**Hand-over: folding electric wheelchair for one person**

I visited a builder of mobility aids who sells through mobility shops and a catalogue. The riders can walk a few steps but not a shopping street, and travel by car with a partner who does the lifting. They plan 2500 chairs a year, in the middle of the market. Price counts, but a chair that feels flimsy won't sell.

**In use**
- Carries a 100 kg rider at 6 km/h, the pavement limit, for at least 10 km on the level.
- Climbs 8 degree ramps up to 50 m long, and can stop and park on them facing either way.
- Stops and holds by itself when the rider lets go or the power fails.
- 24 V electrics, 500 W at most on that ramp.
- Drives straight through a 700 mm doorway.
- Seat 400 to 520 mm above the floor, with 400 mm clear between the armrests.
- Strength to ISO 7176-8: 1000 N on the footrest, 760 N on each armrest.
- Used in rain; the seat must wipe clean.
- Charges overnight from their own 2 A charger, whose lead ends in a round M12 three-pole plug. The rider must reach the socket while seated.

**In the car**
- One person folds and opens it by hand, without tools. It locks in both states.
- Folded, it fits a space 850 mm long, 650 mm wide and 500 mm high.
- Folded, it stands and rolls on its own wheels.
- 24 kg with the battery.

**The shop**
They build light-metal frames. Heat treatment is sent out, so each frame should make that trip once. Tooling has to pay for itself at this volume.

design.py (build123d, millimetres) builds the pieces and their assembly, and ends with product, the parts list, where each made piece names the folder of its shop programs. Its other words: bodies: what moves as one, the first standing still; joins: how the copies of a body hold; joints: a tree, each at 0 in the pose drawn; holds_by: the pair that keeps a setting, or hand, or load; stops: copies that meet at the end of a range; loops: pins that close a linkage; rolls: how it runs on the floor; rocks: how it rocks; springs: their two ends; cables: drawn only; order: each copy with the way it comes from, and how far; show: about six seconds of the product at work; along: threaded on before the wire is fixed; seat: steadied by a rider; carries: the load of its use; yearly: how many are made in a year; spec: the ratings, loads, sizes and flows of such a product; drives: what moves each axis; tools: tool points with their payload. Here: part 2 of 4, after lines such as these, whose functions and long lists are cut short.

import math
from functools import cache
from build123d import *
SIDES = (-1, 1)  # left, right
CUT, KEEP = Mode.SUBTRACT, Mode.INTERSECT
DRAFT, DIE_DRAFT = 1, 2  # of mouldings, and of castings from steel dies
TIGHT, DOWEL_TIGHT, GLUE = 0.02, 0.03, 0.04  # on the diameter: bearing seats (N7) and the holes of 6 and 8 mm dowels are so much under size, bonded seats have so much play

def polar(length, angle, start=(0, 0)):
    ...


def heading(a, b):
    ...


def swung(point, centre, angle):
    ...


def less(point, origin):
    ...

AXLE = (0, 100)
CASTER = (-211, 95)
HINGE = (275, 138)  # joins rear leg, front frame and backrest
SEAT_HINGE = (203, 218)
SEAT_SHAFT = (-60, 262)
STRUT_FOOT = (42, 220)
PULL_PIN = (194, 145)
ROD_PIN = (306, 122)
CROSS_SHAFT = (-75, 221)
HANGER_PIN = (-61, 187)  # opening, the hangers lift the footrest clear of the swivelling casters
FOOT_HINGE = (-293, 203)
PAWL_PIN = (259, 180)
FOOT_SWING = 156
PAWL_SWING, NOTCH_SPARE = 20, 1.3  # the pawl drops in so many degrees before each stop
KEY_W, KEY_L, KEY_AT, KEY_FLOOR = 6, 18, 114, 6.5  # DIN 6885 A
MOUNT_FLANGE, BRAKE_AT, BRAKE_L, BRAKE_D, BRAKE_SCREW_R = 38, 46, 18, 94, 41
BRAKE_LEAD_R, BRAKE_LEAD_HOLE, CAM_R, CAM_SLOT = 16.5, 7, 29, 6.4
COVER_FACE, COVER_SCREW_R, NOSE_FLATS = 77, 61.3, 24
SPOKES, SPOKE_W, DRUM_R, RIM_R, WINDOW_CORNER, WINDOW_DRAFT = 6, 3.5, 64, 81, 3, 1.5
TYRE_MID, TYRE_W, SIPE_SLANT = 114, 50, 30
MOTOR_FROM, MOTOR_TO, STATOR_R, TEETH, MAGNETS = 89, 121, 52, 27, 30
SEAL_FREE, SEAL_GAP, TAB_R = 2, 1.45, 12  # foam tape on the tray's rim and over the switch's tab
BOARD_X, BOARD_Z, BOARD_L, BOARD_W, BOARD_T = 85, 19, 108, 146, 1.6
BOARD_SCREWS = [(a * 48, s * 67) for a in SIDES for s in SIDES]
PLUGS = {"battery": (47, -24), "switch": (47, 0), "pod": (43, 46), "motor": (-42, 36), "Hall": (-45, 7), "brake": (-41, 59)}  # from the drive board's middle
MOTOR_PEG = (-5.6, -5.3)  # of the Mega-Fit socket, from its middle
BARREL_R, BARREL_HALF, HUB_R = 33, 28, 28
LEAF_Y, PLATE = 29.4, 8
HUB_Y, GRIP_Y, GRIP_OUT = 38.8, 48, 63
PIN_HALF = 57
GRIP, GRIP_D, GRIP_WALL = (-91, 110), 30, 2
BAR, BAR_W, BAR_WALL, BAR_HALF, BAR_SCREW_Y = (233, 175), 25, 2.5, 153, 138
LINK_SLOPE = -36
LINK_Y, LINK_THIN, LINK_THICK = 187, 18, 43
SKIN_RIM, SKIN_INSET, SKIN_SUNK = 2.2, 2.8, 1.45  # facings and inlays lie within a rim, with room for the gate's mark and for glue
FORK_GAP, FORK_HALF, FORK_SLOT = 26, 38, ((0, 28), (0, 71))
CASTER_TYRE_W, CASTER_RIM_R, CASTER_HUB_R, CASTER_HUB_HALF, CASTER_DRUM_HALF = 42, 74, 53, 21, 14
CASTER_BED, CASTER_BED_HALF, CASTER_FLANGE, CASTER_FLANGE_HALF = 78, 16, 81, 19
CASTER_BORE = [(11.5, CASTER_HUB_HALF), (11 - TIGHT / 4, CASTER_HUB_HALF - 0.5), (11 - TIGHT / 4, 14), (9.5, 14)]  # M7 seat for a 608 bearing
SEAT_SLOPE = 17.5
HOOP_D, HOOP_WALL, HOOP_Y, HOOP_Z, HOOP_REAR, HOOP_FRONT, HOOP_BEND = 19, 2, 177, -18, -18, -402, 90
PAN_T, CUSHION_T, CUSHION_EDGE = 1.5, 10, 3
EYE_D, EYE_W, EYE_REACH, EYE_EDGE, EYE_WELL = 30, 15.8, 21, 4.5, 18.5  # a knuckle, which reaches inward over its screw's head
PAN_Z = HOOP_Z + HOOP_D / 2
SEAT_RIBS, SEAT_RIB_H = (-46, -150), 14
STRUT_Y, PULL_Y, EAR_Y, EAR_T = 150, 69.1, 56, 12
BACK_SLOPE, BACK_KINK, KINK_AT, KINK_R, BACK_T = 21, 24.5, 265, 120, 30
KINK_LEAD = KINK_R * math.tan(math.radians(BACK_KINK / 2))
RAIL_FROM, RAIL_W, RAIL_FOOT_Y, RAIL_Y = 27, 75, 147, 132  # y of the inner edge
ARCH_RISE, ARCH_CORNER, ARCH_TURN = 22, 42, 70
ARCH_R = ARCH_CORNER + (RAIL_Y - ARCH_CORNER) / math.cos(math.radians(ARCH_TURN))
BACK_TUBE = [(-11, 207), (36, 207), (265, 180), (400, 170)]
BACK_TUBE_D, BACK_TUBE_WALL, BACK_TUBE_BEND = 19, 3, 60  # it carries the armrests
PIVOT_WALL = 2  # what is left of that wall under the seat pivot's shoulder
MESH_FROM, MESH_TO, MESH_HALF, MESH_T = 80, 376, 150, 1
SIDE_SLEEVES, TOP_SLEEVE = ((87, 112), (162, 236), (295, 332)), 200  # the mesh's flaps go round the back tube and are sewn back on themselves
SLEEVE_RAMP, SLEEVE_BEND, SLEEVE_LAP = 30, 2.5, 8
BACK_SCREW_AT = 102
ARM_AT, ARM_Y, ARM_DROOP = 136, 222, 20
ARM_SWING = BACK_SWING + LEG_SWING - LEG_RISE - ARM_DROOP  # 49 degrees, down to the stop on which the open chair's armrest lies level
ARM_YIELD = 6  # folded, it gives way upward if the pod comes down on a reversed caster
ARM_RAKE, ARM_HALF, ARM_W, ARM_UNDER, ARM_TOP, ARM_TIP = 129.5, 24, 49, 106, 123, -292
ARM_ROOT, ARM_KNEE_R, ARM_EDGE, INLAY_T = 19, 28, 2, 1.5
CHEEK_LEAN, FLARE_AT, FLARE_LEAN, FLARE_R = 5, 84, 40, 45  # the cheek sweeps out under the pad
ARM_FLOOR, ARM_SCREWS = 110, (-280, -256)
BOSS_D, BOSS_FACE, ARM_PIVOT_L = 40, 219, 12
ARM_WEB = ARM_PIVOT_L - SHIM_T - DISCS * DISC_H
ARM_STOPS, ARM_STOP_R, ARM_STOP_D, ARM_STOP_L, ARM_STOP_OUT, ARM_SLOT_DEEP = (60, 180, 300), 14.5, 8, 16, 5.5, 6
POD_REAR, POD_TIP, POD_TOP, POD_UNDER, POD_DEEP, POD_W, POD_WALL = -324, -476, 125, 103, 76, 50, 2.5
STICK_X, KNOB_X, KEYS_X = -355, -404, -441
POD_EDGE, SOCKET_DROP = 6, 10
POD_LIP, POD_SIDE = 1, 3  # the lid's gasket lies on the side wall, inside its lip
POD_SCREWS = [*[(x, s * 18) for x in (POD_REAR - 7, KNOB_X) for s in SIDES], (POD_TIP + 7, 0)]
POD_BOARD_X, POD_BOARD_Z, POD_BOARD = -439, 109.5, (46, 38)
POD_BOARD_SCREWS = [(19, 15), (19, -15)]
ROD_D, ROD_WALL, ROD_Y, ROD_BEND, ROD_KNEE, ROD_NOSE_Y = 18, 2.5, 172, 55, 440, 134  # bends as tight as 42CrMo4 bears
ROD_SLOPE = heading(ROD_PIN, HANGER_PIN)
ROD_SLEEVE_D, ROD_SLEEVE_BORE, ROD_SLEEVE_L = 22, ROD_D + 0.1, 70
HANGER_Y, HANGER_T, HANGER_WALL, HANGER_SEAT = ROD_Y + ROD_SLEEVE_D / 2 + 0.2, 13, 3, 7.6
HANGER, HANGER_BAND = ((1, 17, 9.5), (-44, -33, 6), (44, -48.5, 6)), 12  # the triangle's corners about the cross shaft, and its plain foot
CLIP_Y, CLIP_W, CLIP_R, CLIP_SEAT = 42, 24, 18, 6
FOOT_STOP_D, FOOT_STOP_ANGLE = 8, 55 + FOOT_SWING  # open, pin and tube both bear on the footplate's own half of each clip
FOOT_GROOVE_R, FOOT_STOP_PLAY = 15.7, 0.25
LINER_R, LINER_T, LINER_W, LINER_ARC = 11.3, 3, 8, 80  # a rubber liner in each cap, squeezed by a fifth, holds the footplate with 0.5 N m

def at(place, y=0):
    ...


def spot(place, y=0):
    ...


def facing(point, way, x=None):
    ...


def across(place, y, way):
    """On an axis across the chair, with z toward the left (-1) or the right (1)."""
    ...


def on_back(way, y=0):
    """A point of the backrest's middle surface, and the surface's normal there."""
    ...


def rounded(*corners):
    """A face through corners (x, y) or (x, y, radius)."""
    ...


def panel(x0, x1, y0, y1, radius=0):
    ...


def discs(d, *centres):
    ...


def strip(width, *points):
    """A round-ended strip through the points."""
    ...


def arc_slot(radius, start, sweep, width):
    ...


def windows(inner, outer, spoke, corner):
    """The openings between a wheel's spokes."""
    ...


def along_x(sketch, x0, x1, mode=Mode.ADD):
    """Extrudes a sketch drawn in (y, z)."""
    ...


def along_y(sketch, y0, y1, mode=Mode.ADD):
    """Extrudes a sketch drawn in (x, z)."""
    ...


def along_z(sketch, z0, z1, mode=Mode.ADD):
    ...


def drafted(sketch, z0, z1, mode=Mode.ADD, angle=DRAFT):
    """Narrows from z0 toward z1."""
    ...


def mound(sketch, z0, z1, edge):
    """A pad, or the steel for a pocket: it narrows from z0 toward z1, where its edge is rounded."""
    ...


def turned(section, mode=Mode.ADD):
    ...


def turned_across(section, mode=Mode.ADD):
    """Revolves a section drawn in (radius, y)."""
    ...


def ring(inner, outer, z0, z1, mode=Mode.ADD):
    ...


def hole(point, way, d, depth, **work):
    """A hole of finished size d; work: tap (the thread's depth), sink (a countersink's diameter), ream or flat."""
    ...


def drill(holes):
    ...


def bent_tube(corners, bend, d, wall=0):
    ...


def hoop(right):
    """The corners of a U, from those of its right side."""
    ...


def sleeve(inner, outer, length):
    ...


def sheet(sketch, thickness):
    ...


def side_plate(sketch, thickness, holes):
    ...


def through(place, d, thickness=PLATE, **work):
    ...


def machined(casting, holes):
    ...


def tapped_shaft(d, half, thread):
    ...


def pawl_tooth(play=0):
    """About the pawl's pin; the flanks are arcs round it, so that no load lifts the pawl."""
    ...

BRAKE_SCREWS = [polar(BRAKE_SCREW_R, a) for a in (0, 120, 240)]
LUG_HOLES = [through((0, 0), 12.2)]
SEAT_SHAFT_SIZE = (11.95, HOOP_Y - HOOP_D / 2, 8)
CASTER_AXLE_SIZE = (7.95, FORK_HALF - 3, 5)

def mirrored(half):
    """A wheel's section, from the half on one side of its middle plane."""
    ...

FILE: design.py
def caster_casting(stock=0):
    """stock: what rim and hub have for turning."""
    half = [(0, CASTER_HUB_HALF + stock), (15.9, CASTER_HUB_HALF + stock), (16.4, 2.5, 1.5), (47.6, 2.5, 3), (48, CASTER_DRUM_HALF), (CASTER_HUB_R, CASTER_DRUM_HALF), (CASTER_HUB_R + 2, 12),
            (CASTER_RIM_R - 2, 12), (CASTER_RIM_R + 1, CASTER_FLANGE_HALF), (CASTER_FLANGE + stock, CASTER_FLANGE_HALF)]
    with BuildPart() as disc:
        turned([*half, (CASTER_FLANGE + 1.7 * stock, 0), (0, 0)])
        drafted(windows(CASTER_HUB_R, CASTER_RIM_R, SPOKE_W + 0.5, WINDOW_CORNER + 0.5), CASTER_FLANGE_HALF, 0, CUT, DIE_DRAFT)
        mirror(about=Plane.XY)
    return disc.part


def make_caster_wheel():
    with BuildPart() as disc:
        add(caster_casting())
        ring(2 * CASTER_BED, 2 * CASTER_FLANGE + 2, -CASTER_BED_HALF, CASTER_BED_HALF, CUT)
        turned(mirrored([(0, CASTER_HUB_HALF), *CASTER_BORE]), CUT)
    return disc.part


def make_caster_cover():
    with BuildPart() as dish:
        turned([(16.2, 20), (44, 18), (45, 17), (48, 17), (49, 16), (CASTER_HUB_R - 1, 15.5), (CASTER_HUB_R, 15), (CASTER_HUB_R, CASTER_DRUM_HALF), (47.8, CASTER_DRUM_HALF), (47.7, 11), (46.3, 11), (46.1, 15.4, 1.5), (43, 16.5, 4), (16.2, 18.5)])
    return dish.part


def make_caster_axle():
    return tapped_shaft(*CASTER_AXLE_SIZE)


SPACERS = {  # bore, outside, length
    "stem_spacer": (12.2, 17, 10), "neck_spacer": (24, 27.8, 10),
    "wheel_spacer": (8.2, 12, 28), "fork_spacer": (8.2, 12, FORK_GAP - CASTER_HUB_HALF - 0.25),
    "middle_spacer": (13, 16, 2 * (PULL_Y - 1.2)), "side_spacer": (13, 16, STRUT_Y - PULL_Y - PLATE - 0.4),
}
STEM_WASHER = [(6.1, 4), (8.5, 4), (8.5, 2.4), (11, 2.4), (11, 0), (6.1, 0)]  # its foot spreads the stem's preload on the elbow


def make_stem_washer():
    with BuildPart() as washer:
        turned(STEM_WASHER)
    return washer.part


def make_stem_spacer():
    return sleeve(*SPACERS["stem_spacer"])


def make_neck_spacer():
    return sleeve(*SPACERS["neck_spacer"])


def make_wheel_spacer():
    return sleeve(*SPACERS["wheel_spacer"])


def make_fork_spacer():
    return sleeve(*SPACERS["fork_spacer"])


def make_middle_spacer():
    return sleeve(*SPACERS["middle_spacer"])


def make_side_spacer():
    return sleeve(*SPACERS["side_spacer"])


# ================================================================ grip frame, pawl and rear links
def bar_square(origin, width, corner):
    return Pos(*less(BAR, origin)) * Rot(0, 0, LINK_SLOPE) * panel(-width / 2, width / 2, -width / 2, width / 2, corner)


SPRING_X, SPRING_D, SPRING_WIRE, SPRING_L, SPRING_FREE = 0, 10, 1, 36, 44
BAR_HOLES = [hole((SPRING_X, 0, BAR_W / 2), (0, 0, -1), 14, 5), *[hole((0, s * BAR_SCREW_Y, -BAR_W / 2), (0, 0, 1), 6.6, 5) for s in SIDES]]


def make_cross_bar():
    half = BAR_W / 2
    with BuildPart() as bar:
        along_y(panel(-half, half, -half, half), -BAR_HALF, BAR_HALF)
        along_y(panel(BAR_WALL - half, half - BAR_WALL, BAR_WALL - half, half - BAR_WALL), -BAR_HALF, BAR_HALF, CUT)
        drill(BAR_HOLES)
    return bar.part


def grip_sweep(inset=0):
    with BuildSketch() as blade:
        with BuildLine():
            outer = ThreePointArc(polar(16 - inset, 78, GRIP), polar(-inset, 45, (-10, 77)), (HUB_R - 0.5 - inset, 4))
            inner = ThreePointArc(polar(15.5 - inset, 258, GRIP), polar(inset, 45, (-36, 67)), (inset - 12, 10))
            Line(outer @ 0, inner @ 0)
            Line(outer @ 1, inner @ 1)
        make_face()
    return blade.sketch


def grip_arm_casting():
    bar = less(BAR, HINGE)
    with BuildSketch() as pockets:
        add(grip_sweep(4))
        add(discs(40, GRIP), mode=CUT)
        add(discs(2 * HUB_R + 6), mode=CUT)
        add(discs(26, less(PAWL_PIN, HINGE)), mode=CUT)
        for angle in range(27, 80, 7):  # ribs
            add(strip(2.5, (-110, -15), polar(170, angle, (-110, -15))), mode=CUT)
    with BuildSketch() as outline:
        add([grip_sweep(), discs(33, GRIP), discs(2 * HUB_R)])
        fillet(outline.vertices().filter_by(lambda v: grip_sweep().distance_to(v) < 0.01), 5)
    with BuildPart() as horn:
        along_y(outline.sketch, GRIP_Y, GRIP_OUT)
        fillet(horn.edges().group_by(Axis.Y)[-1], 2)
        along_y(discs(GRIP_D - 2 * GRIP_WALL - 0.4, GRIP), GRIP_Y - 5, GRIP_Y)  # hollow spigot for the grip bar
        along_y(discs(19, GRIP), GRIP_Y - 5, GRIP_OUT - 6, CUT)
        for lug in (discs(2 * HUB_R), strip(28, (0, 0), bar), bar_square(HINGE, BAR_W + 8, 3), discs(20, less(PAWL_PIN, HINGE)), panel(-12, 18, -HUB_R - 4, -15, 2)):
            along_y(lug, HUB_Y, GRIP_OUT - 2)
        for x0, x1 in ((-10, -2), (0, 7), (9, 16)):  # ribbed heel under the hub
            along_y(panel(x0, x1, -HUB_R - 5, -20) - discs(2 * HUB_R), HUB_Y + 4, GRIP_OUT, CUT)
        for angle in (146, 155):  # ribbed neck under the cross bar
            along_y(strip(3, polar(HUB_R + 3, angle), polar(HUB_R + 8, angle)), GRIP_OUT - 6, GRIP_OUT, CUT)
        along_y(bar_square(HINGE, BAR_W + 0.2, 0), HUB_Y, GRIP_OUT, CUT)
        for pocket in pockets.faces().filter_by(lambda f: f.area > 110):
            along_y(Face(pocket.outer_wire().offset_2d(-1.5, kind=Kind.INTERSECTION).offset_2d(1.5)), GRIP_Y, GRIP_OUT - 4, CUT)  # with round corners
        for start in (0, 90, 180, 270):
            along_y(arc_slot(18, start, 36, 13), HUB_Y, GRIP_OUT - 4, CUT)
        along_y(discs(15.5), PIN_HALF, GRIP_OUT, CUT)
    return horn.part


def grip_arm_holes(side):
    """The pawl's pin slides through the right arm and is pressed into the left one."""
    d, depth = (8 + DOWEL_TIGHT, 27) if side > 0 else (8 - DOWEL_TIGHT, 14)
    return [hole((0, side * HUB_Y, 0), (0, side, 0), 12, 21, ream=True), hole(spot(less(PAWL_PIN, HINGE), side * HUB_Y), (0, side, 0), d, depth, ream=True)]


def make_right_grip_arm():
    return machined(grip_arm_casting(), grip_arm_holes(1))


def make_left_grip_arm():
    return machined(mirror(grip_arm_casting(), Plane.XZ), grip_arm_holes(-1))


def make_grip_bar():
    return sleeve(GRIP_D - 2 * GRIP_WALL, GRIP_D, 2 * GRIP_Y)


SPRING_FOOT = swung((BAR[0] + SPRING_X, BAR[1] + BAR_WALL - BAR_W / 2), BAR, LINK_SLOPE)
SPRING_HEAD = polar(SPRING_L, 90 + LINK_SLOPE, SPRING_FOOT)
PAWL_HALF, PAWL_NOSE = HUB_Y - 0.5, 22
PAWL_THROAT = HINGE[1] + BARREL_R + 0.6 - PAWL_PIN[1]  # the deep neck just clears the barrel, so the tooth is short
HOOD, HOOD_D, HOOD_EDGE = (239, 179), 55, 3  # the pawl is a round hood over the cross bar
THUMB_UP = swung(swung(polar(BAR_W / math.sqrt(2), 135 + LINK_SLOPE, BAR), PAWL_PIN, -PAWL_SWING), BAR, -LINK_SLOPE)[1] - BAR[1]  # pressed, the hood meets the cross bar


def pawl_casting():
    on_bar = lambda along, up: less(swung((BAR[0] + along, BAR[1] + up), BAR, LINK_SLOPE), PAWL_PIN)
    with BuildSketch() as hood:
        add(discs(HOOD_D, less(HOOD, PAWL_PIN)))
        add(rounded(on_bar(-40, 3), on_bar(-21.5, 3), (*on_bar(-14.3, THUMB_UP), 1), (*on_bar(14, THUMB_UP), 2), (-4, 0), (20, 0), (20, 50), (-70, 50)), mode=KEEP)
    with BuildPart() as pawl:
        along_y(discs(HOOD_D, less(HOOD, PAWL_PIN)), -BARREL_HALF, BARREL_HALF)
        fillet(pawl.edges().filter_by(GeomType.CIRCLE), HOOD_EDGE)
        along_y(hood.sketch, -BARREL_HALF, BARREL_HALF, KEEP)
        along_y(discs(21, polar(2.2, 45 + LINK_SLOPE)), -PAWL_HALF, PAWL_HALF)
        for nose in (pawl_tooth(), rounded((0, PAWL_THROAT), (24, PAWL_THROAT), (25.6, -4), (25.6, 6, 8), (4, 10))):
            along_y(nose, -PAWL_NOSE / 2, PAWL_NOSE / 2)
    return pawl.part


PAWL_HOLES = [through((0, 0), 8.1, 2 * PAWL_HALF), hole(spot(less(polar(-3, 90 + LINK_SLOPE, SPRING_HEAD), PAWL_PIN)), spot(polar(1, 90 + LINK_SLOPE)), 12, 3, flat=True)]


def make_pawl():
    return machined(pawl_casting(), PAWL_HOLES)


def make_pawl_spring():
    return sleeve(SPRING_D - 2 * SPRING_WIRE, SPRING_D, SPRING_L)


LINK_TIP = less(ROD_PIN, SEAT_HINGE)
LINK_KNEE = polar(-112, LINK_SLOPE, LINK_TIP)
LINK_FLOOR, FACING_SCREW = 5, polar(8, 90 + LINK_SLOPE, polar(-69, LINK_SLOPE, LINK_TIP))
SOCKET_OUT = 25
SOCKET_MOUTH = spot(polar(-SOCKET_OUT, -BACK_SLOPE), BACK_TUBE[0][1] - LINK_Y)
SEAT_PIVOT_L, SEAT_PIVOT_Y = 50, BACK_TUBE[0][1] + BACK_TUBE_D / 2 - PIVOT_WALL  # its shoulder passes through link and back tube, and clamps the tube's outer wall


def link_outline(inset=0):
    upper, half = heading((0, 0), LINK_KNEE), 18 - inset
    mitre = half / math.cos(math.radians(LINK_SLOPE - upper) / 2)
    edge = lambda s, r: [polar(half, upper + s * 90), (*polar(mitre, (upper + LINK_SLOPE) / 2 + s * 90, LINK_KNEE), r), polar(half, LINK_SLOPE + s * 90, LINK_TIP)]
    with BuildSketch() as link:
        add(rounded(*edge(1, 20 + inset), *edge(-1, 56 - inset)[::-1]))
        add(discs(2 * half, (0, 0), LINK_TIP))
    return link.sketch


def link_pocket():
    return strip(26, polar(-23, LINK_SLOPE, LINK_TIP), LINK_KNEE)


def outside_link(sunk, mode):
    """All that lies outside the link's stepped outer face, sunk by so much."""
    thick, thin = LINK_THICK - sunk, LINK_THIN - sunk
    step = rounded((-260, thick), (-116 - sunk / 3, thick, 22 - sunk), (-78 - sunk / 3, thin, 22 + sunk), (100, thin), (100, 90), (-260, 90))
    way = spot(polar(1, LINK_SLOPE))
    extrude(Plane(spot(LINK_TIP), x_dir=way, z_dir=way.cross(Vector(0, 1, 0))) * step, amount=160, both=True, mode=mode)


def rear_link_casting():
    with BuildPart() as recess:
        along_y(link_outline(SKIN_RIM), 0, 50)
        outside_link(INLAY_T, KEEP)
    with BuildPart() as link:
        along_y(link_outline(), 0, 50)
        outside_link(0, CUT)
        fillet([e for e in link.edges() if e.center().Y < 0.01], 2)
        add(recess.part, mode=CUT)
        along_y(link_pocket(), LINK_FLOOR, 50, CUT)
        with BuildSketch(Plane(SOCKET_MOUTH, z_dir=spot(polar(1, -BACK_SLOPE)))):
            Circle(13)  # collar round the back tube
        extrude(amount=14)
        along_y(bar_square(SEAT_HINGE, BAR_W + 2, 1.5), BAR_HALF - LINK_Y, 0)
        along_y(bar_square(SEAT_HINGE, BAR_W - 2 * BAR_WALL - 0.3, 2), BAR_HALF - LINK_Y - 30, 0)  # spigot
        along_y(bar_square(SEAT_HINGE, BAR_W - 6, 3), BAR_HALF - LINK_Y + 6, LINK_FLOOR, CUT)  # the shoulder is hollow
    return link.part


def rear_link_holes(side):
    up, back = spot(polar(1, 90 + LINK_SLOPE)), spot(polar(1, -BACK_SLOPE))
    return [
        hole((SOCKET_MOUTH.X, side * SOCKET_MOUTH.Y, SOCKET_MOUTH.Z), back, BACK_TUBE_D + 0.4, SOCKET_OUT - BACK_TUBE[0][0] + 1),
        hole((0, 0, 0), (0, side, 0), 10, 15, ream=True),
        hole((0, side * (SEAT_PIVOT_Y - LINK_Y), 0), (0, side, 0), 8, 19, tap=17),
        hole(spot(FACING_SCREW), (0, side, 0), 3.3, LINK_FLOOR + 1),
        hole(spot(LINK_TIP), (0, side, 0), 6, 21, tap=19),
        hole(spot(less(BAR, SEAT_HINGE), side * (BAR_SCREW_Y - LINK_Y)) - up * 10, up, 6, 24, tap=22),
    ]


@cache
def make_right_rear_link():
    return machined(rear_link_casting(), rear_link_holes(1))


def make_left_rear_link():
    return mirror(make_right_rear_link(), Plane.XZ)


def make_right_facing():
    with BuildPart() as post:  # for its screw
        turned_across([(1.15, LINK_FLOOR), (2.7, LINK_FLOOR), (2.9, LINK_THIN - 1), (1.05, LINK_THIN - 1)])
    with BuildPart() as skin:
        along_y(link_outline(SKIN_INSET), 0, 50)
        outside_link(SKIN_SUNK, KEEP)
        outside_link(-0.5, CUT)
        add(at(FACING_SCREW) * post.part)
    return skin.part


def make_left_facing():
    return mirror(make_right_facing(), Plane.XZ)


# ================================================================ backrest
BACK_CORNERS = hoop([spot(polar(max(way - KINK_AT, 0), 180 - BACK_KINK, (-min(way, KINK_AT), 0)), y) for way, y in BACK_TUBE])
BOSS_MITRE = -heading(BACK_TUBE[1], BACK_TUBE[2])
BOSS_TUBE = BOSS_FACE - BACK_TUBE[1][1] + (ARM_AT - BACK_TUBE[1][0]) * math.tan(math.radians(BOSS_MITRE))  # from the boss's face to the tube's axis
BOSS_L, BOSS_COPE = 20, BACK_TUBE_D + 0.1
BOSS_HOLES = [hole((0, 0, 0), (0, 0, -1), 8, 19, tap=17), *[hole(polar(ARM_STOP_R, a), (0, 0, -1), ARM_STOP_D - DOWEL_TIGHT, ARM_STOP_L - ARM_STOP_OUT + 1.5, ream=True) for a in ARM_STOPS]]


def on_back_tube(way, side):
    """A section of the back tube, with x outward and y to the rear."""
    k = 1 + (way > KINK_AT)
    start, end = [Vector(p.X, side * p.Y, p.Z) for p in BACK_CORNERS[k:k + 2]]
    along, normal = (end - start) * side, on_back(way)[1]
    return Plane(start + (end - start) * (way - BACK_TUBE[k][0]) / (BACK_TUBE[k + 1][0] - BACK_TUBE[k][0]), x_dir=along.cross(normal), z_dir=-along)


SLEEVE_R = (BACK_TUBE_D + MESH_T + GLUE) / 2
SLEEVES = [*[(on_back_tube((a + b) / 2, s), b - a) for s in SIDES for a, b in SIDE_SLEEVES],
           (Plane((BACK_CORNERS[3] + BACK_CORNERS[4]) / 2, x_dir=spot(polar(1, 180 - BACK_KINK)), z_dir=(0, 1, 0)), TOP_SLEEVE)]  # middle section and width
BACK_SCREWS = [facing(section.origin + section.x_dir * (SLEEVE_R + MESH_T / 2), section.x_dir) for s in SIDES for section in [on_back_tube(BACK_SCREW_AT, s)]]  # they keep the mesh from riding up
BACK_HOLES = [h for s, screw in zip(SIDES, BACK_SCREWS) for inside in [BACK_TUBE[0][1] - BACK_TUBE_D / 2] for h in (
    hole((0, s * inside, 0), (0, s, 0), 8.2, BACK_TUBE_D + 1), hole((0, s * inside, 0), (0, s, 0), 10.1, SEAT_PIVOT_Y - inside), hole(screw.position, -screw.z_axis.direction, 4, 9, tap=7))]


def boss(side):
    return across((-ARM_AT, 0), side * BOSS_FACE, side)


def make_back_tube():
    return machined(bent_tube(BACK_CORNERS, BACK_TUBE_BEND, BACK_TUBE_D, BACK_TUBE_WALL), BACK_HOLES)


def arm_boss_blank():
    with BuildPart() as blank:
        along_z(discs(BOSS_D), -2 * BOSS_L, 0)
        split(bisect_by=Plane((0, 0, -BOSS_L), z_dir=spot(polar(1, 90 + BOSS_MITRE))))
    return blank.part


def make_arm_boss():
    way = spot(polar(1, BOSS_MITRE))
    return machined(arm_boss_blank(), [hole(Vector(0, 0, -BOSS_TUBE) - way * BOSS_D, way, BOSS_COPE, 2 * BOSS_D), *BOSS_HOLES])


MESH_CORNER, MESH_HOLE = 45, 4.5


def sleeve_line():
    """The middle of a flap, about the tube's axis: up a ramp, round the tube, and back under itself."""
    lead = SLEEVE_BEND * math.tan(math.radians(SLEEVE_RAMP / 2))
    ramp = SLEEVE_R / math.tan(math.radians(SLEEVE_RAMP)) - lead
    with BuildLine(mode=Mode.PRIVATE) as line:
        rise = JernArc((-SLEEVE_R / math.sin(math.radians(SLEEVE_RAMP)) - lead, 0), (1, 0), SLEEVE_BEND, SLEEVE_RAMP)
        out = PolarLine(rise @ 1, ramp, SLEEVE_RAMP)
        wrap = JernArc(out @ 1, out % 1, SLEEVE_R, -180 - 2 * SLEEVE_RAMP)
        back = PolarLine(wrap @ 1, ramp - (MESH_T + 0.1) / math.sin(math.radians(SLEEVE_RAMP)), 180 - SLEEVE_RAMP)
        level = JernArc(back @ 1, back % 1, SLEEVE_BEND, SLEEVE_RAMP)
        lap = PolarLine(level @ 1, SLEEVE_LAP, 180)
    return [rise, out, wrap, back, level, lap]


def sleeve_root(section):
    """How far a flap runs from the tube's axis into the mesh."""
    return max(abs(section.origin.Y) - MESH_HALF, BACK_TUBE[-1][0] - MESH_TO) + 10


def sleeve_section(root):
    line = sleeve_line()
    with BuildSketch() as section:
        trace([Edge.make_line((-root, 0), line[0] @ 0), *[piece.edge() for piece in line]], MESH_T)
    return section.face()


def back_mesh(filled):
    half, shift = MESH_T / 2, MESH_T / 2 * math.tan(math.radians(BACK_KINK / 2))
    top, normal = on_back(MESH_TO)
    end = lambda s: ((top + normal * s * half).X, (top + normal * s * half).Z)
    with BuildPart() as mesh:
        along_y(rounded((-MESH_FROM, half), (shift - KINK_AT, half, KINK_R - half), end(1), end(-1), (-shift - KINK_AT, -half, KINK_R + half), (-MESH_FROM, -half)), -MESH_HALF, MESH_HALF)
        fillet([e for e in mesh.edges().sort_by(Axis.X)[:4] if e.length < 2 * MESH_T], MESH_CORNER)
        for plane, width in SLEEVES:
            section = sleeve_section(sleeve_root(plane))
            extrude(plane * section, amount=width / 2, both=True)
            if filled:
                line = sleeve_line()
                end = line[-1] @ 1
                extrude(plane * Face(Wire([*[piece.edge() for piece in line], *Wire.make_polygon([end, (end.X, 0), line[0] @ 0], close=False).edges()])), amount=width / 2, both=True)
    return mesh.part


def make_back_mesh():
    return machined(back_mesh(False), [hole(screw.position, -screw.z_axis.direction, MESH_HOLE, 3) for screw in BACK_SCREWS])


def rail_section():
    """From the inner edge outward, with two seams on the rider's side."""
    half = BACK_T / 2
    seams = [p for x in (10, 20) for p in ((x - 1.5, -half), (x, 2 - half), (x + 1.5, -half))]
    return rounded((0, 0), (1, -half, 3), *seams, (RAIL_W - 1, -half, 14), (RAIL_W, 0), (RAIL_W - 1, half, 10), (1, half, 2))


def backrest_skin():
    (low, _), (high, normal) = [on_back(KINK_AT + s * KINK_LEAD, RAIL_Y) for s in SIDES]
    outward = Vector(0, 1, 0)
    onward = normal.cross(outward)
    spring = high + onward * ARCH_RISE
    corner = Axis(spring - outward * ARCH_CORNER, normal)
    crown = Axis(corner.position - outward.rotate(Axis((0, 0, 0), normal), ARCH_TURN) * (ARCH_R - ARCH_CORNER), normal)
    down = Vector(-RAIL_FROM, RAIL_FOOT_Y, 0) - low
    rail, arch = [Plane(origin, x_dir=outward, z_dir=way) * rail_section() for origin, way in ((low, (1, 0, 0)), (spring, -onward))]
    with BuildPart() as skin:
        extrude(rail, amount=down.length, dir=down.normalized())
        revolve(rail, Axis(low + Vector(0, 0, KINK_R), outward), BACK_KINK)
        extrude(arch, amount=ARCH_RISE, dir=-onward)
        revolve(arch, corner, ARCH_TURN)
        revolve(arch.rotate(corner, ARCH_TURN), crown, 90 - ARCH_TURN)
        mirror(about=Plane.XZ)
        seat = Rot(0, 0, BACK_SLOPE - SEAT_SLOPE) * panel(-200, 0, -40, PAN_Z + PAN_T + 1)
        along_y(seat, -HOOP_Y - 12, HOOP_Y + 12, CUT)  # the folded seat lies in here
    return skin.part


def back_insert():
    """What stands in the backrest's mould."""
    return [bent_tube(BACK_CORNERS, BACK_TUBE_BEND, BACK_TUBE_D), *[boss(s) * arm_boss_blank() for s in SIDES], back_mesh(filled=True),
            *[screw * Pos(0, 0, -2) * sheet(discs(9), 14) for screw in BACK_SCREWS]]


def make_backrest():
    insert = back_insert()
    with BuildPart() as foam:
        add(backrest_skin())
        for piece in insert:
            add(piece, mode=CUT)
    return foam.part


# ================================================================ seat
HOOP_CORNERS = hoop([Vector(HOOP_REAR, HOOP_Y, 0), Vector(HOOP_FRONT, HOOP_Y, 0)])
SHAFT_ON_SEAT = less(swung(SEAT_SHAFT, SEAT_HINGE, SEAT_SLOPE), SEAT_HINGE)


def make_seat_hoop():
    return bent_tube(HOOP_CORNERS, HOOP_BEND, HOOP_D, HOOP_WALL)


def seat_eye_casting():
    """A round knuckle on a neck that curves down to the hoop."""
    radius, half = EYE_D / 2, EYE_W / 2
    with BuildPart() as eye:
        revolve(Plane.YZ.offset(HOOP_REAR) * discs(HOOP_D, (0, HOOP_Z)), Axis((HOOP_REAR, 0, 0), (0, -1, 0)), 80)
        turned_across([(0, -EYE_REACH), (radius, -EYE_REACH, EYE_EDGE), (radius, half, 1.5), (0, half)])
        along_y(discs(EYE_D - 4), half, HOOP_D, CUT)
        along_y(discs(EYE_WELL), -EYE_REACH, -half, CUT)
    return eye.part


def eye_holes(side):
    return [hole((0, -side * EYE_W / 2, 0), (0, side, 0), 12, EYE_W + 5, ream=True)]


def make_right_seat_eye():
    return machined(seat_eye_casting(), eye_holes(1))


def make_left_seat_eye():
    return mirror(make_right_seat_eye(), Plane.XZ)


def seat_lug_outline():
    top = PAN_Z - 3 - SHAFT_ON_SEAT[1]
    return rounded((-22, top, 2), (-14, -13, 10), (14, -13, 10), (22, top, 2))


def make_seat_lug():
    return side_plate(seat_lug_outline(), PLATE, LUG_HOLES)


def make_seat_rib():
    inside = HOOP_Y - HOOP_D / 2
    with BuildSketch() as rib:
        add(panel(-inside, inside, HOOP_D / 2 - SEAT_RIB_H, 0))
        add(panel(-inside - 4, inside + 4, 0, HOOP_D / 2))
        add(discs(HOOP_D + 0.1, *[(s * HOOP_Y, 0) for s in SIDES]), mode=CUT)
    return side_plate(rib.sketch, PLATE, [])


def pan_outline():
    half = HOOP_Y + 2
    return rounded((-24, -half, 3), (-24, half, 3), (HOOP_FRONT - 2, half, HOOP_BEND + 2), (HOOP_FRONT - 2, -half, HOOP_BEND + 2))


def make_seat_pan():
    return sheet(pan_outline(), PAN_T)


def rear_pad_outline(play=0):
    return rounded((-24 + play, -104 - play), (-24 + play, 104 + play), (-200 - play, 96 + play, 60), (-200 - play, -96 - play, 60))


def front_pad_outline(play=0):
    return rounded((-275 + play, -76 - play, 35), (-275 + play, 76 + play, 35), (HOOP_FRONT - play, 81 + play), (HOOP_FRONT - play, -81 - play))


def cushion_outline():
    right = [(-24, 145, 4), (-265, 128, 30), (-300, 172, 20), (HOOP_FRONT, 172, 85)]
    with BuildSketch() as cushion:
        add(rounded(*mirrored(right)))
        add(rear_pad_outline(0.5), mode=CUT)
        add(front_pad_outline(0.5), mode=CUT)
    return cushion.sketch


def padding(outline, thickness):
    """Moulded foam, whose own tough skin is its washable cover."""
    with BuildPart() as pad:
        along_z(outline, 0, thickness)
        fillet(pad.edges().group_by(Axis.Z)[-1], CUSHION_EDGE)
    return pad.part


def make_cushion():
    return padding(cushion_outline(), CUSHION_T)


def make_rear_pad():
    """Softer foam under the rider's seat bones."""
    return padding(rear_pad_outline(), CUSHION_T)


def make_front_pad():
    return padding(front_pad_outline(), CUSHION_T + 5)


def make_seat_shaft():
    return tapped_shaft(*SEAT_SHAFT_SIZE)


STRUT_HEAD, PULL_HEAD = less(SEAT_SHAFT, STRUT_FOOT), less(SEAT_SHAFT, PULL_PIN)
STRUT_HOLES = [through((0, 0), 10, ream=True), through(STRUT_HEAD, 14, ream=True)]
PULL_HOLES = [through((0, 0), 10, ream=True), through(PULL_HEAD, 14, ream=True)]


def strut_outline():
    with BuildSketch() as strut:
        add(strip(20, (0, 0), STRUT_HEAD))
        add(discs(26, STRUT_HEAD))
        add(discs(16, polar(18, heading((0, 0), STRUT_HEAD) - 54)), mode=CUT)  # it passes the open chair's front tube
    return strut.sketch


def make_seat_strut():
    return side_plate(strut_outline(), PLATE, STRUT_HOLES)


def pull_link_outline():
    way = heading((0, 0), PULL_HEAD)
    with BuildSketch() as link:
        add(strip(21, (0, 0), polar(25, way + 90, polar(148, way)), PULL_HEAD))  # bowed to pass the front tube when open
        add(discs(26, PULL_HEAD))
    return link.sketch


def make_pull_link():
    return side_plate(pull_link_outline(), PLATE, PULL_HOLES)


# ================================================================ armrests and joystick pod
def arm_edge(offset, height):
    """Where a line so far beside the middle of the raked arm reaches that height."""
    start = polar(offset, ARM_RAKE - 90)
    return polar((height - start[1]) / math.sin(math.radians(ARM_RAKE)), ARM_RAKE, start)


def arm_heel(inset, start=-26):
    return [(*polar(s * (ARM_HALF - inset), ARM_RAKE - 90, polar(start + inset, ARM_RAKE)), 20 - inset) for s in SIDES]


def cheek_outline(inset, start=-26):
    return rounded(*arm_heel(inset, start), (*arm_edge(ARM_HALF - inset, ARM_UNDER - inset), 3), (*arm_edge(inset - ARM_HALF, ARM_UNDER - inset), 3))


def outside_cheek(sunk, mode):
    """All that lies outside the armrest's hollow cheek, sunk by so much."""
    knee = polar(FLARE_AT, 90 - CHEEK_LEAN, (ARM_ROOT, 0))
    knee = polar(sunk / math.cos(math.radians(FLARE_LEAN - CHEEK_LEAN) / 2), 180 - (FLARE_LEAN + CHEEK_LEAN) / 2, knee)
    foot, top = polar(-160, 90 - CHEEK_LEAN, knee), polar(90, 90 - FLARE_LEAN, knee)
    along_x(rounded(foot, (*knee, FLARE_R + sunk), top, (top[0], foot[1])), ARM_TIP - 1, 80, mode)


def over_arm(lift):
    """All that lies so far over the armrest's top and knee."""
    top, low = ARM_TOP + lift, arm_edge(ARM_HALF + lift, ARM_UNDER)
    return rounded((ARM_TIP - 40, top), (*arm_edge(ARM_HALF + lift, top), ARM_KNEE_R + lift), low, (0, ARM_UNDER), (0, top + 60), (ARM_TIP - 40, top + 60))


ARM_FACE = BOSS_FACE - ARM_Y
ARM_LEAD, CHANNEL_LEAD, CHANNEL_END, CHANNEL_WALL, CHANNEL_LEDGE = (-66, 82), (-97, 17), -84, 3, 5
PAD_PLAY = 0.7  # room for the gate's mark
PAD_HALF, PAD_END, TONGUE_END, TONGUE_TOP = ARM_W / 2 - CHANNEL_WALL - 0.5 - PAD_PLAY, -71.5, -246, ARM_TOP - 1.5


def arm_channel():
    return rounded((ARM_TIP, CHANNEL_WALL), (CHANNEL_END, CHANNEL_WALL, 8), (CHANNEL_END, ARM_W - CHANNEL_WALL - 1, 8), (ARM_TIP, ARM_W - CHANNEL_WALL - 1))


def pad_plan(play=0):
    return rounded(*mirrored([(ARM_TIP, PAD_HALF + play), (PAD_END + play, PAD_HALF + play, 12 + play)]))


def arm_trough():
    """The channel, and the pad's bed round it."""
    with BuildPart() as trough:
        along_z(Pos(0, ARM_W / 2 - 0.5) * pad_plan(PAD_PLAY), ARM_FLOOR, ARM_TOP + 50)
        along_y(over_arm(TONGUE_TOP - ARM_TOP), 0, ARM_W, KEEP)
        along_z(arm_channel(), ARM_FLOOR, ARM_TOP)
    return trough.part


def armrest_casting():
    with BuildPart() as recess:
        along_y(cheek_outline(SKIN_RIM), 0, ARM_W)
        outside_cheek(INLAY_T, KEEP)
    trough = arm_trough()
    with BuildPart() as rest:
        along_y(rounded(*arm_heel(0), (*arm_edge(ARM_HALF, ARM_TOP), ARM_KNEE_R), (ARM_TIP, ARM_TOP), (ARM_TIP, ARM_UNDER), (*arm_edge(-ARM_HALF, ARM_UNDER), 3)), 0, ARM_W)
        fillet([e for e in rest.edges().filter_by(Plane.XZ) if e.center().X > ARM_TIP + 1], ARM_EDGE)
        outside_cheek(0, CUT)
        along_y(discs(BOSS_D + 3), ARM_FACE, 0)
        add(recess.part, mode=CUT)
        along_y(cheek_outline(5, 22), 4, ARM_W, CUT)
        along_y(discs(20.6), ARM_FACE + ARM_WEB, ARM_W, CUT)
        add(trough, mode=CUT)
        for y in (CHANNEL_WALL, ARM_W - CHANNEL_WALL - 1 - CHANNEL_LEDGE):  # ledges that stiffen the channel
            along_z(panel(TONGUE_END + 1, CHANNEL_END, y, y + CHANNEL_LEDGE), ARM_FLOOR, TONGUE_TOP)
        along_y(discs(10, ARM_LEAD), 0, 4, CUT)
        along_y(strip(4, (ARM_TIP + 7, ARM_FLOOR), (ARM_TIP + 14, ARM_FLOOR)), ARM_W - 2.5, ARM_W, CUT)  # notch at the tip
    return rest.part


def stop_slots():
    """Milled, so that all three pins bear together."""
    spare = math.degrees(0.15 / ARM_STOP_R)
    return [arc_slot(ARM_STOP_R, pin - BACK_SLOPE - ARM_DROOP - ARM_SWING + spare, ARM_SWING + ARM_YIELD - 2 * spare, ARM_STOP_D + 0.3) for pin in ARM_STOPS]

def armrest_holes(side):
    return [hole((CHANNEL_LEAD[0], side * CHANNEL_LEAD[1], ARM_FLOOR), (0, 0, -1), 16, 11), *[hole((x, side * ARM_W / 2, ARM_UNDER), (0, 0, 1), 4.5, 5, sink=9) for x in ARM_SCREWS], hole((0, side * ARM_FACE, 0), (0, side, 0), 10.1, 12)]


@cache
def make_right_armrest():
    with BuildPart() as rest:
        add(armrest_casting())
        for slot in stop_slots():
            along_y(slot, ARM_FACE, ARM_FACE + ARM_SLOT_DEEP, CUT)
        drill(armrest_holes(1))
    return rest.part


def make_left_armrest():
    return mirror(make_right_armrest(), Plane.XZ)


def make_right_arm_inlay():
    with BuildPart() as skin:
        along_y(cheek_outline(SKIN_INSET), 0, ARM_W)
        outside_cheek(SKIN_SUNK, KEEP)
        outside_cheek(0, CUT)
    return skin.part


def make_left_arm_inlay():
    return mirror(make_right_arm_inlay(), Plane.XZ)


def make_arm_pad():
    with BuildPart() as pad:
        along_z(pad_plan(), ARM_FLOOR, ARM_TOP + 2)
        along_y(over_arm(1.5), -ARM_W, ARM_W, CUT)
        fillet([e for e in pad.edges() if min(v.Z for v in e.vertices()) > ARM_FLOOR + 1], 1.2)
        along_y(over_arm(TONGUE_TOP - ARM_TOP), -ARM_W, ARM_W, KEEP)
        for s in SIDES:  # rails that stand in the channel
            drafted(strip(3.8, *[(x, s * (PAD_HALF - CHANNEL_LEDGE - 2.8)) for x in (TONGUE_END + 4, CHANNEL_END - 25)]), TONGUE_TOP, ARM_FLOOR)
        fillet([e for face in pad.faces() for root in face.inner_wires() for e in root.edges()], 1.5)
    return pad.part


def arm_tongue():
    along_z(panel(ARM_TIP - 1, TONGUE_END, -PAD_HALF, PAD_HALF), ARM_FLOOR, TONGUE_TOP - 0.2)
    for s in SIDES:
        along_z(panel(ARM_TIP + 2, TONGUE_END, s * 6, s * 17), ARM_FLOOR + 2, TONGUE_TOP, CUT)


def make_arm_plug():
    """It closes the left armrest's channel, flush with the tip."""
    top, screws = TONGUE_TOP - 0.2, [(x, 0) for x in ARM_SCREWS]
    plan = lambda wall: panel(ARM_TIP + wall, TONGUE_END - wall, wall - PAD_HALF, PAD_HALF - wall, 3.5 - wall)
    with BuildPart() as plug:
        add(mound(plan(0), ARM_FLOOR, top, 1))
        add(mound(plan(2), ARM_FLOOR, top - 2, 1), mode=CUT)
        drafted(discs(8, *screws), top - 2, ARM_FLOOR)
        drafted(discs(3.4, *screws), ARM_FLOOR, top - 2, CUT)
    return plug.part


BRACKET_SCREWS, BRACKET_SEAT = [(s * 6.5, 104) for s in SIDES], POD_REAR - POD_SIDE - 0.4  # (y, z), and x under their heads
POD_LEAD = (-8.5, 114.5)  # (y, z)
POD_PLUG_X, POD_PLUG_D, POD_PLUG_L = -195, 9, 64  # the pod unplugs in the armrest's channel
BRACKET_HOLES = [
    *[hole((x, 0, ARM_FLOOR), (0, 0, 1), 4, 16, tap=13) for x in ARM_SCREWS],
    *[hole((POD_REAR, y, z), (1, 0, 0), 4, 14, tap=11) for y, z in BRACKET_SCREWS],
    hole((POD_REAR, *POD_LEAD), (1, 0, 0), 5.5, 36), hole((POD_REAR, *POD_LEAD), (1, 0, 0), 10, 2.5),
]


def pod_bracket_casting():
    with BuildPart() as bracket:
        along_y(rounded((ARM_TIP - 0.2, ARM_TOP + 1), (POD_REAR, ARM_TOP + 1), (POD_REAR, POD_DEEP), (POD_REAR + 7, POD_DEEP, 2), (ARM_TIP - 10, ARM_UNDER - 3, 12), (ARM_TIP - 0.2, ARM_UNDER)), -ARM_W / 2, ARM_W / 2)
        along_x(panel(-ARM_W / 2, ARM_W / 2, POD_DEEP, ARM_TOP + 1, 3), POD_REAR, ARM_TIP, KEEP)
        for s in SIDES:  # bevels toward the pod
            along_z(rounded((POD_REAR, s * (ARM_W / 2 - 4)), (POD_REAR + 4, s * ARM_W / 2), (POD_REAR, s * ARM_W / 2)), POD_DEEP, ARM_TOP + 1, CUT)
        arm_tongue()
    return bracket.part


def make_pod_bracket():
    return machined(pod_bracket_casting(), BRACKET_HOLES)


def pod_plan(inset):
    half = POD_W / 2 - inset
    return rounded(*mirrored([(POD_REAR - inset, half, POD_EDGE + 1 - inset), (POD_TIP + inset, half, 22 - inset)]))


def pod_body(wall=0, side=0):
    deep, under, step = POD_DEEP + wall, POD_UNDER + wall, STICK_X - 25 + wall
    with BuildPart() as well:  # for the charging socket
        turned([(0, under - SOCKET_DROP), (12.3 - wall, under - SOCKET_DROP, 4 - wall), (12.6 - wall, under + 1), (0, under + 1)])
    with BuildPart() as body:
        drafted(pod_plan(side), POD_TOP - POD_WALL, deep)
        along_y(rounded((POD_REAR, deep), (step + 0.5, deep, 9 - wall), (step - 0.5, under, 11 + wall), (POD_TIP, under), (POD_TIP, POD_TOP), (POD_REAR, POD_TOP)), -POD_W, POD_W, KEEP)
        fillet([e for e in body.edges() if max(v.Z for v in e.vertices()) < under + 1 and (abs(e.center().Y) > 1 or not POD_TIP + 5 < e.center().X < POD_REAR - 5)], POD_EDGE - 1 - side)
        add(Pos(KNOB_X, 0) * well.part)
    return body.part


def pod_slide_pins():
    """What the mould's slide leaves open in the pod's rear wall."""
    with BuildPart() as pins:
        for d, places in ((4.5, BRACKET_SCREWS), (7, [POD_LEAD])):
            along_x(discs(d, *places), BRACKET_SEAT - 0.5, POD_REAR)
    return pins.part


def pod_seat():
    """The square face that lies on the bracket."""
    return panel(-16, 16, POD_DEEP + 6, POD_TOP - 5, 2)


def pod_tower(x, y, flare=0):
    if x > STICK_X:
        return panel(x - 6 - flare, x + 12, *sorted((y - math.copysign(5.1 + flare, y), 2 * y)), 4.5 + flare)
    return strip(10 + 2 * flare, (x, y), (x, 2 * y) if y else (x - 12, 0))


def make_pod_shell():
    rim, tower = POD_TOP - POD_WALL, POD_TOP - 10
    posts = [(POD_BOARD_X + x, y) for x, y in POD_BOARD_SCREWS]
    with BuildPart() as room:
        add(pod_body(POD_WALL, POD_SIDE))
        for x, y in POD_SCREWS:  # towers that run into the walls
            floor = (POD_DEEP if x > STICK_X else POD_UNDER) + POD_WALL - 0.2
            drafted(pod_tower(x, y), floor, tower, CUT)
            drafted(pod_tower(x, y, 1.5), floor, floor + 2, CUT, 45)
        drafted(discs(5.5, *posts) + discs(3, (POD_BOARD_X - 17, 0)), POD_UNDER, POD_BOARD_Z, CUT)  # under the board
    with BuildPart() as shell:
        add(pod_body())
        along_x(pod_seat(), POD_REAR - 2, POD_REAR)
        add([room.part, pod_slide_pins()], mode=CUT)
        along_z(pod_plan(POD_LIP), rim - SEAL_GAP, POD_TOP, CUT)
        for x, y in POD_SCREWS:
            drafted(discs(7.4 if x > STICK_X else 6.5, (x, y)), POD_DEEP if x > STICK_X else POD_UNDER, tower - POD_WALL, CUT)
        along_z(discs(3.3, *POD_SCREWS), POD_UNDER, POD_TOP, CUT)
        along_z(discs(1.7, *posts), POD_UNDER + 1.2, POD_BOARD_Z, CUT)
        along_z(discs(12.4, (KNOB_X, 0)), POD_UNDER - SOCKET_DROP, POD_UNDER, CUT)  # for an M12 panel socket
    return shell.part


def make_pod_gasket():
    return sheet(pod_plan(POD_LIP + 0.1) - pod_plan(POD_SIDE + 0.4), SEAL_FREE)


def make_pod_lid():
    with BuildPart() as lid:
        along_z(pod_plan(0), POD_TOP - POD_WALL, POD_TOP)
        fillet(lid.edges().group_by(Axis.Z)[-1], 2)
        drafted(discs(6.2, *POD_SCREWS), POD_TOP - POD_WALL, POD_TOP - 10)
        drafted(discs(2.4, *POD_SCREWS), POD_TOP - 10, POD_TOP - 2, CUT)
        along_z(discs(30.5, (STICK_X, 0)), POD_TOP - 3, POD_TOP, CUT)
        along_z(discs(7.4, (KNOB_X, 0)), POD_TOP - 3, POD_TOP, CUT)
        along_z(strip(5, (KEYS_X, -4), (KEYS_X, 4)), POD_TOP - 3, POD_TOP, CUT)  # for the keypad's tail
    return lid.part


def board(length, width, screws, d):
    with BuildPart() as bare:
        along_z(panel(-length / 2, length / 2, -width / 2, width / 2, 3), 0, BOARD_T)
        along_z(discs(d, *screws), 0, BOARD_T, CUT)
    return bare.part


def make_drive_board():
    x, y = PLUGS["motor"]
    pegs = [hole((x + MOTOR_PEG[0], s * y + MOTOR_PEG[1], 0), (0, 0, 1), 1.8, BOARD_T + 1) for s in SIDES]
    return machined(board(BOARD_L, BOARD_W, BOARD_SCREWS, 3.2), pegs)


def make_joystick_board():
    return board(*POD_BOARD, POD_BOARD_SCREWS, 2.5)


# ================================================================ footrest
ROD_SOCKET, ROD_END_PIN, ROD_PIVOT_L = (14, 44), 32, 25  # the rod end's socket and cross pin, from its pivot
ROD_CORNERS = hoop([spot(polar(ROD_SOCKET[0], ROD_SLOPE), ROD_Y), spot(polar(ROD_KNEE, ROD_SLOPE), ROD_Y), spot(less(FOOT_HINGE, ROD_PIN), ROD_NOSE_Y)])
FOOT_STOP_Y, FOOT_STOP_WAY = CLIP_Y - 4.5, spot(polar(1, FOOT_STOP_ANGLE))
ROD_HOLES = [h for s in SIDES for h in (
    hole(spot(less(HANGER_PIN, ROD_PIN), s * (ROD_Y + ROD_D / 2)), (0, -s, 0), 8.1, 20),
    hole(spot(polar(ROD_END_PIN, ROD_SLOPE), s * (ROD_Y + ROD_D / 2)), (0, -s, 0), 5, 20),
    hole(spot(less(FOOT_HINGE, ROD_PIN), s * FOOT_STOP_Y) + FOOT_STOP_WAY * ROD_D / 2, -FOOT_STOP_WAY, FOOT_STOP_D - DOWEL_TIGHT, 22, ream=True))]


def make_footrest_tube():
    return machined(bent_tube(ROD_CORNERS, ROD_BEND, ROD_D, ROD_WALL), ROD_HOLES)


ROD_SLEEVE_HOLES = [hole((0, -ROD_SLEEVE_D / 2, 0), (0, 1, 0), 8.1, ROD_SLEEVE_D + 2)]


def make_rod_sleeve():
    """It doubles the footrest tube where that is drilled for its hanger."""
    with BuildPart() as tube:
        ring(ROD_SLEEVE_BORE, ROD_SLEEVE_D, -ROD_SLEEVE_L / 2, ROD_SLEEVE_L / 2)
        drill(ROD_SLEEVE_HOLES)
    return tube.part


def rod_socket(beyond=0):
    floor, mouth = ROD_SOCKET
    with BuildPart() as socket:
        extrude(Plane.YZ.offset(floor) * discs(ROD_D + 0.1), amount=mouth - floor + beyond, taper=-DRAFT / 2)
    return socket.part


def make_rod_end():
    link, seat, face = LINK_Y - ROD_Y - 0.5, LINK_Y - ROD_Y - ROD_PIVOT_L + 0.5, -16
    with BuildPart() as end:
        turned_across([(0, face), (13.7, face, 5), (14, 0), (13.7, link, 1.5), (0, link)])
        along_x(discs(24), 0, ROD_SOCKET[1])
        add(rod_socket(), mode=CUT)
        turned_across([(0, face), (7, face), (6.8, seat), (4.25, seat), (4.12, 0), (4.3, link), (0, link)], CUT)
        turned_across([(7.2, link), (7.5, seat + 3.5, 1.5), (8.8, seat + 1.5, 1.5), (8.9, face + 3, 0.8), (10.7, face + 3, 0.8), (11.1, link)], CUT)  # cored from the link's side
        along_y(discs(5.2, (ROD_END_PIN, 0)), -15, 15, CUT)
    return end.part


BUMPER_L, BUMPER_AT = 62, 52


def bumper_section():
    with BuildSketch() as section:
        Circle(14)
        Circle(ROD_D / 2, mode=CUT)
        add(panel(0, 15, -7.5, 7.5), mode=CUT)
    return section.sketch


def bumper(side):
    start, end = [Vector(p.X, side * p.Y, p.Z) + spot(ROD_PIN) for p in ROD_CORNERS[1:3]]
    way = (end - start).normalized()
    return facing(start + way * BUMPER_AT, way, way.cross(Vector(0, 0, -side)))


def make_foot_bumper():
    return sheet(bumper_section(), BUMPER_L)


def hanger_pockets(outside):
    """Between the ribs that fan out from the eye on the outside, or behind the plain foot."""
    pin, (_, front, rear) = less(HANGER_PIN, CROSS_SHAFT), HANGER
    with BuildSketch() as pockets:
        add(rounded(*HANGER))
        offset(amount=-HANGER_WALL)
        add(strip(2 * HANGER_BAND - (0 if outside else 5), front[:2], rear[:2]), mode=CUT if outside else KEEP)
        add([discs(19), discs(18, pin)], mode=CUT)
        for end in ((-25, -37), (-5, -41), pin) if outside else ((-14, -40),):
            add(strip(2.2, (0, 0), end), mode=CUT)
    return [Face(pocket.outer_wire().offset_2d(-1.5, kind=Kind.INTERSECTION).offset_2d(1.5)) for pocket in pockets.faces() if pocket.area > 30]


def make_right_hanger():
    pin = less(HANGER_PIN, CROSS_SHAFT)
    with BuildPart() as hanger:
        add(Plane.XZ * mound(rounded(*HANGER), 0, -HANGER_T, 1))
        for pocket in hanger_pockets(True):
            add(Plane.XZ * mound(pocket, -HANGER_T, -HANGER_WALL, 1.2), mode=CUT)
        for pocket in hanger_pockets(False):
            add(Plane.XZ * mound(pocket, 0, HANGER_WALL - HANGER_T, 1.2), mode=CUT)
        turned_across([(0, 0), (6.12, 0), (6.27, HANGER_T), (0, HANGER_T)], CUT)
        add(Plane.XZ * mound(discs(14.2, pin), -HANGER_T, -HANGER_SEAT, 0.4), mode=CUT)
        along_y(discs(8.3, pin), 0, HANGER_T, CUT)
        along_y(discs(16, pin) - discs(12.5, pin), 0, 2, CUT)  # cored round the pivot
    return hanger.part


def make_left_hanger():
    return mirror(make_right_hanger(), Plane.XZ)


CLIP_SCREWS = [(a * 13.7, 6) for a in SIDES]  # from the clip's middle, y outward


def clip_bore(side, y):
    """The tube's bore, and the groove for the stop pin as it is cast; its end in the footplate is drilled."""
    first, last, half = FOOT_STOP_ANGLE - FOOT_SWING, FOOT_STOP_ANGLE, FOOT_STOP_D / 2
    along_y(discs(ROD_D + 0.5), y - CLIP_W, y + CLIP_W, CUT)
    with BuildSketch(mode=Mode.PRIVATE) as groove:
        add(rounded(polar(half, first - 90), polar(30, first, polar(half, first - 90)), polar(40, (first + last) / 2), polar(30, last, polar(half, last + 90)), polar(half, last + 90)))
        Circle(FOOT_GROOVE_R, mode=KEEP)
        add(panel(8, 20, 0, 20), mode=CUT)
    middle = y + side * (FOOT_STOP_Y - CLIP_Y)
    along_y(groove.sketch, middle - half - FOOT_STOP_PLAY - 0.1, middle + half + FOOT_STOP_PLAY + 0.1, CUT)


FOOT_TOP = [(147, 25), (22, 25, 12), (-20, 53)]
FOOT_HOLES = [
    *[hole((x, s * (CLIP_Y + y), 0), (0, 0, 1), 4, 16, tap=13) for s in SIDES for x, y in CLIP_SCREWS],
    *[hole(spot(polar(FOOT_STOP_PLAY, angle + 90), s * FOOT_STOP_Y), spot(polar(1, angle)), FOOT_STOP_D + 2 * FOOT_STOP_PLAY, FOOT_GROOVE_R) for s in SIDES for angle in [FOOT_STOP_ANGLE - FOOT_SWING]],
]


def footplate_casting():
    with BuildPart() as plate:
        along_y(rounded(*FOOT_TOP, (-23, 53), (-23, 49.5), (20, 21, 16), (147, 21)), -135, 135)
        along_z(rounded(*mirrored([(-23, 96, 6), (45, 132, 40), (147, 132, 18)])), 0, 60, KEEP)
        for y in range(-105, 106, 21):  # tread ribs
            along_y(rounded((24, 22), (30, 12), (136, 15), (142, 22)), y - 1.5, y + 1.5)
        for x in (32, 84, 134):
            along_y(panel(x - 1.5, x + 1.5, 16, 22), -105, 105)
        for s in SIDES:
            along_y(rounded((-CLIP_R, 0), (CLIP_R, 0), (28, 12), (60, 14), (60, 22), (20, 23), (-CLIP_R, 48)), s * CLIP_Y - CLIP_W / 2, s * CLIP_Y + CLIP_W / 2)
            clip_bore(s, s * CLIP_Y)
    return plate.part


def make_footplate():
    return machined(footplate_casting(), FOOT_HOLES)


def liner_section():
    reach = LINER_ARC / 2
    with BuildSketch() as section:
        Circle(LINER_R)
        Circle(LINER_R - LINER_T, mode=CUT)
        add(rounded((0, 0), polar(30, -90 - reach), polar(30, reach - 90)), mode=KEEP)
    return section.sketch


def clip_cap_casting():
    with BuildPart() as cap:
        along_y(discs(2 * CLIP_R), -CLIP_W / 2, CLIP_W / 2)
        split(bisect_by=Plane.XY, keep=Keep.BOTTOM)
        clip_bore(1, 0)
        for x, y in CLIP_SCREWS:  # seats for the screws' heads
            along_z(panel(x - math.copysign(4.2, x), 2 * x, y - 4.2, CLIP_W, 4), -CLIP_R, -CLIP_SEAT, CUT)
        edge = polar(LINER_R, 90 - LINER_ARC / 2)[0] + 0.1
        along_y(discs(2 * LINER_R) & panel(-edge, edge, -CLIP_R, 0), CLIP_SCREWS[0][1] - LINER_W / 2 - 0.2, CLIP_SCREWS[0][1] + LINER_W / 2 + 0.2, CUT)
    return cap.part


def clip_cap_holes(side):
    return [hole((x, side * y, 0), (0, 0, -1), 4.5, CLIP_SEAT + 1) for x, y in CLIP_SCREWS]


def make_right_clip_cap():
    return machined(clip_cap_casting(), clip_cap_holes(1))


def make_clip_liner():
    return side_plate(liner_section(), LINER_W, [])


def make_left_clip_cap():
    return mirror(make_right_clip_cap(), Plane.XZ)


# ================================================================ bought pieces
def tyre(radius, width, bed, flange, bed_half, sipes):
    half = width / 2
    with BuildPart() as rubber:
        turned([*mirrored([(bed, bed_half), (flange, bed_half), (flange, half - 2), (flange + 3, half, 3), (radius - 3, half, 7), (radius, 8)])])
        for s in SIDES:
            ring(2 * radius - 3, 2 * radius + 1, s * 5, s * 7, CUT)
        with BuildPart(mode=Mode.PRIVATE) as sipe:
            for s in SIDES:
                corners = [(radius - 1.5, 9), (radius - 4, half - 5), (radius - 9, half + 1), (radius + 1, half + 1), (radius + 1, 9)]
                extrude(Plane.XZ.rotated((s * SIPE_SLANT, 0, 0)) * rounded(*[(r, s * z / math.cos(math.radians(SIPE_SLANT))) for r, z in corners]), amount=1.5)
        with PolarLocations(0, sipes):
            add(sipe.part, mode=CUT)
    return rubber.part


def make_drive_tyre():
    return tyre(AXLE[1], TYRE_W, 83.5 + GLUE / 2, 87, 20, 44)


def make_caster_tyre():
    return tyre(CASTER[1], CASTER_TYRE_W, CASTER_BED + GLUE / 2, CASTER_FLANGE, CASTER_BED_HALF, 32)


def make_stator():
    with BuildPart() as stator:
        turned([(10, 105), (16, 105), (16, 108), (30, 108), (30, MOTOR_FROM), (35, MOTOR_FROM), (35, MOTOR_TO), (30, MOTOR_TO), (30, 113), (16, 113), (16, 124), (10, 124)])
        with Locations((0, 0, (MOTOR_FROM + MOTOR_TO) / 2)):
            with PolarLocations(41.5, TEETH):
                Box(14, 7, MOTOR_TO - MOTOR_FROM + 7)  # coils
            with PolarLocations(STATOR_R - 2, TEETH):
                Box(3.5, 10, MOTOR_TO - MOTOR_FROM)  # pole shoes
        along_z(panel(0, 12.8, -KEY_W / 2, KEY_W / 2), 105, 124, CUT)
    return stator.part


def make_magnet_ring():
    with BuildPart() as rotor:
        ring(2 * STATOR_R + 1, 114.94, MOTOR_FROM, MOTOR_TO)
        with Locations((0, 0, (MOTOR_FROM + MOTOR_TO) / 2)):
            with PolarLocations(STATOR_R + 1, MAGNETS):
                Box(4, 1, MOTOR_TO - MOTOR_FROM, mode=CUT)
    return rotor.part


def make_brake():
    with BuildPart() as body:
        ring(20, BRAKE_D, BRAKE_AT, BRAKE_AT + BRAKE_L)
        chamfer(body.edges().filter_by(GeomType.CIRCLE).group_by(SortBy.RADIUS)[-1], 1)
        ring(18, 32, 54, BRAKE_AT + BRAKE_L, CUT)
        ring(18, 75, 56, 61, CUT)
        ring(2 * CAM_R - 11, 2 * CAM_R + 11, BRAKE_AT, 51, CUT)
        along_z(discs(4, *BRAKE_SCREWS), BRAKE_AT, BRAKE_AT + 10, CUT)
    return body.part


def make_brake_disc():
    with BuildSketch() as bore:
        Circle(14.1)
        Rectangle(30, NOSE_FLATS + 0.1, mode=KEEP)
    with BuildPart() as disc:
        along_z(discs(74), 56, 61)
        along_z(bore.sketch, 56, 61, CUT)
    return disc.part


def make_brake_cam():
    with BuildPart() as cam:
        ring(2 * CAM_R - 10.9, 2 * CAM_R + 10.9, BRAKE_AT + 0.1, 51)
        along_z(discs(6 + GLUE, (-CAM_R, 0)), BRAKE_AT, 51, CUT)
    return cam.part
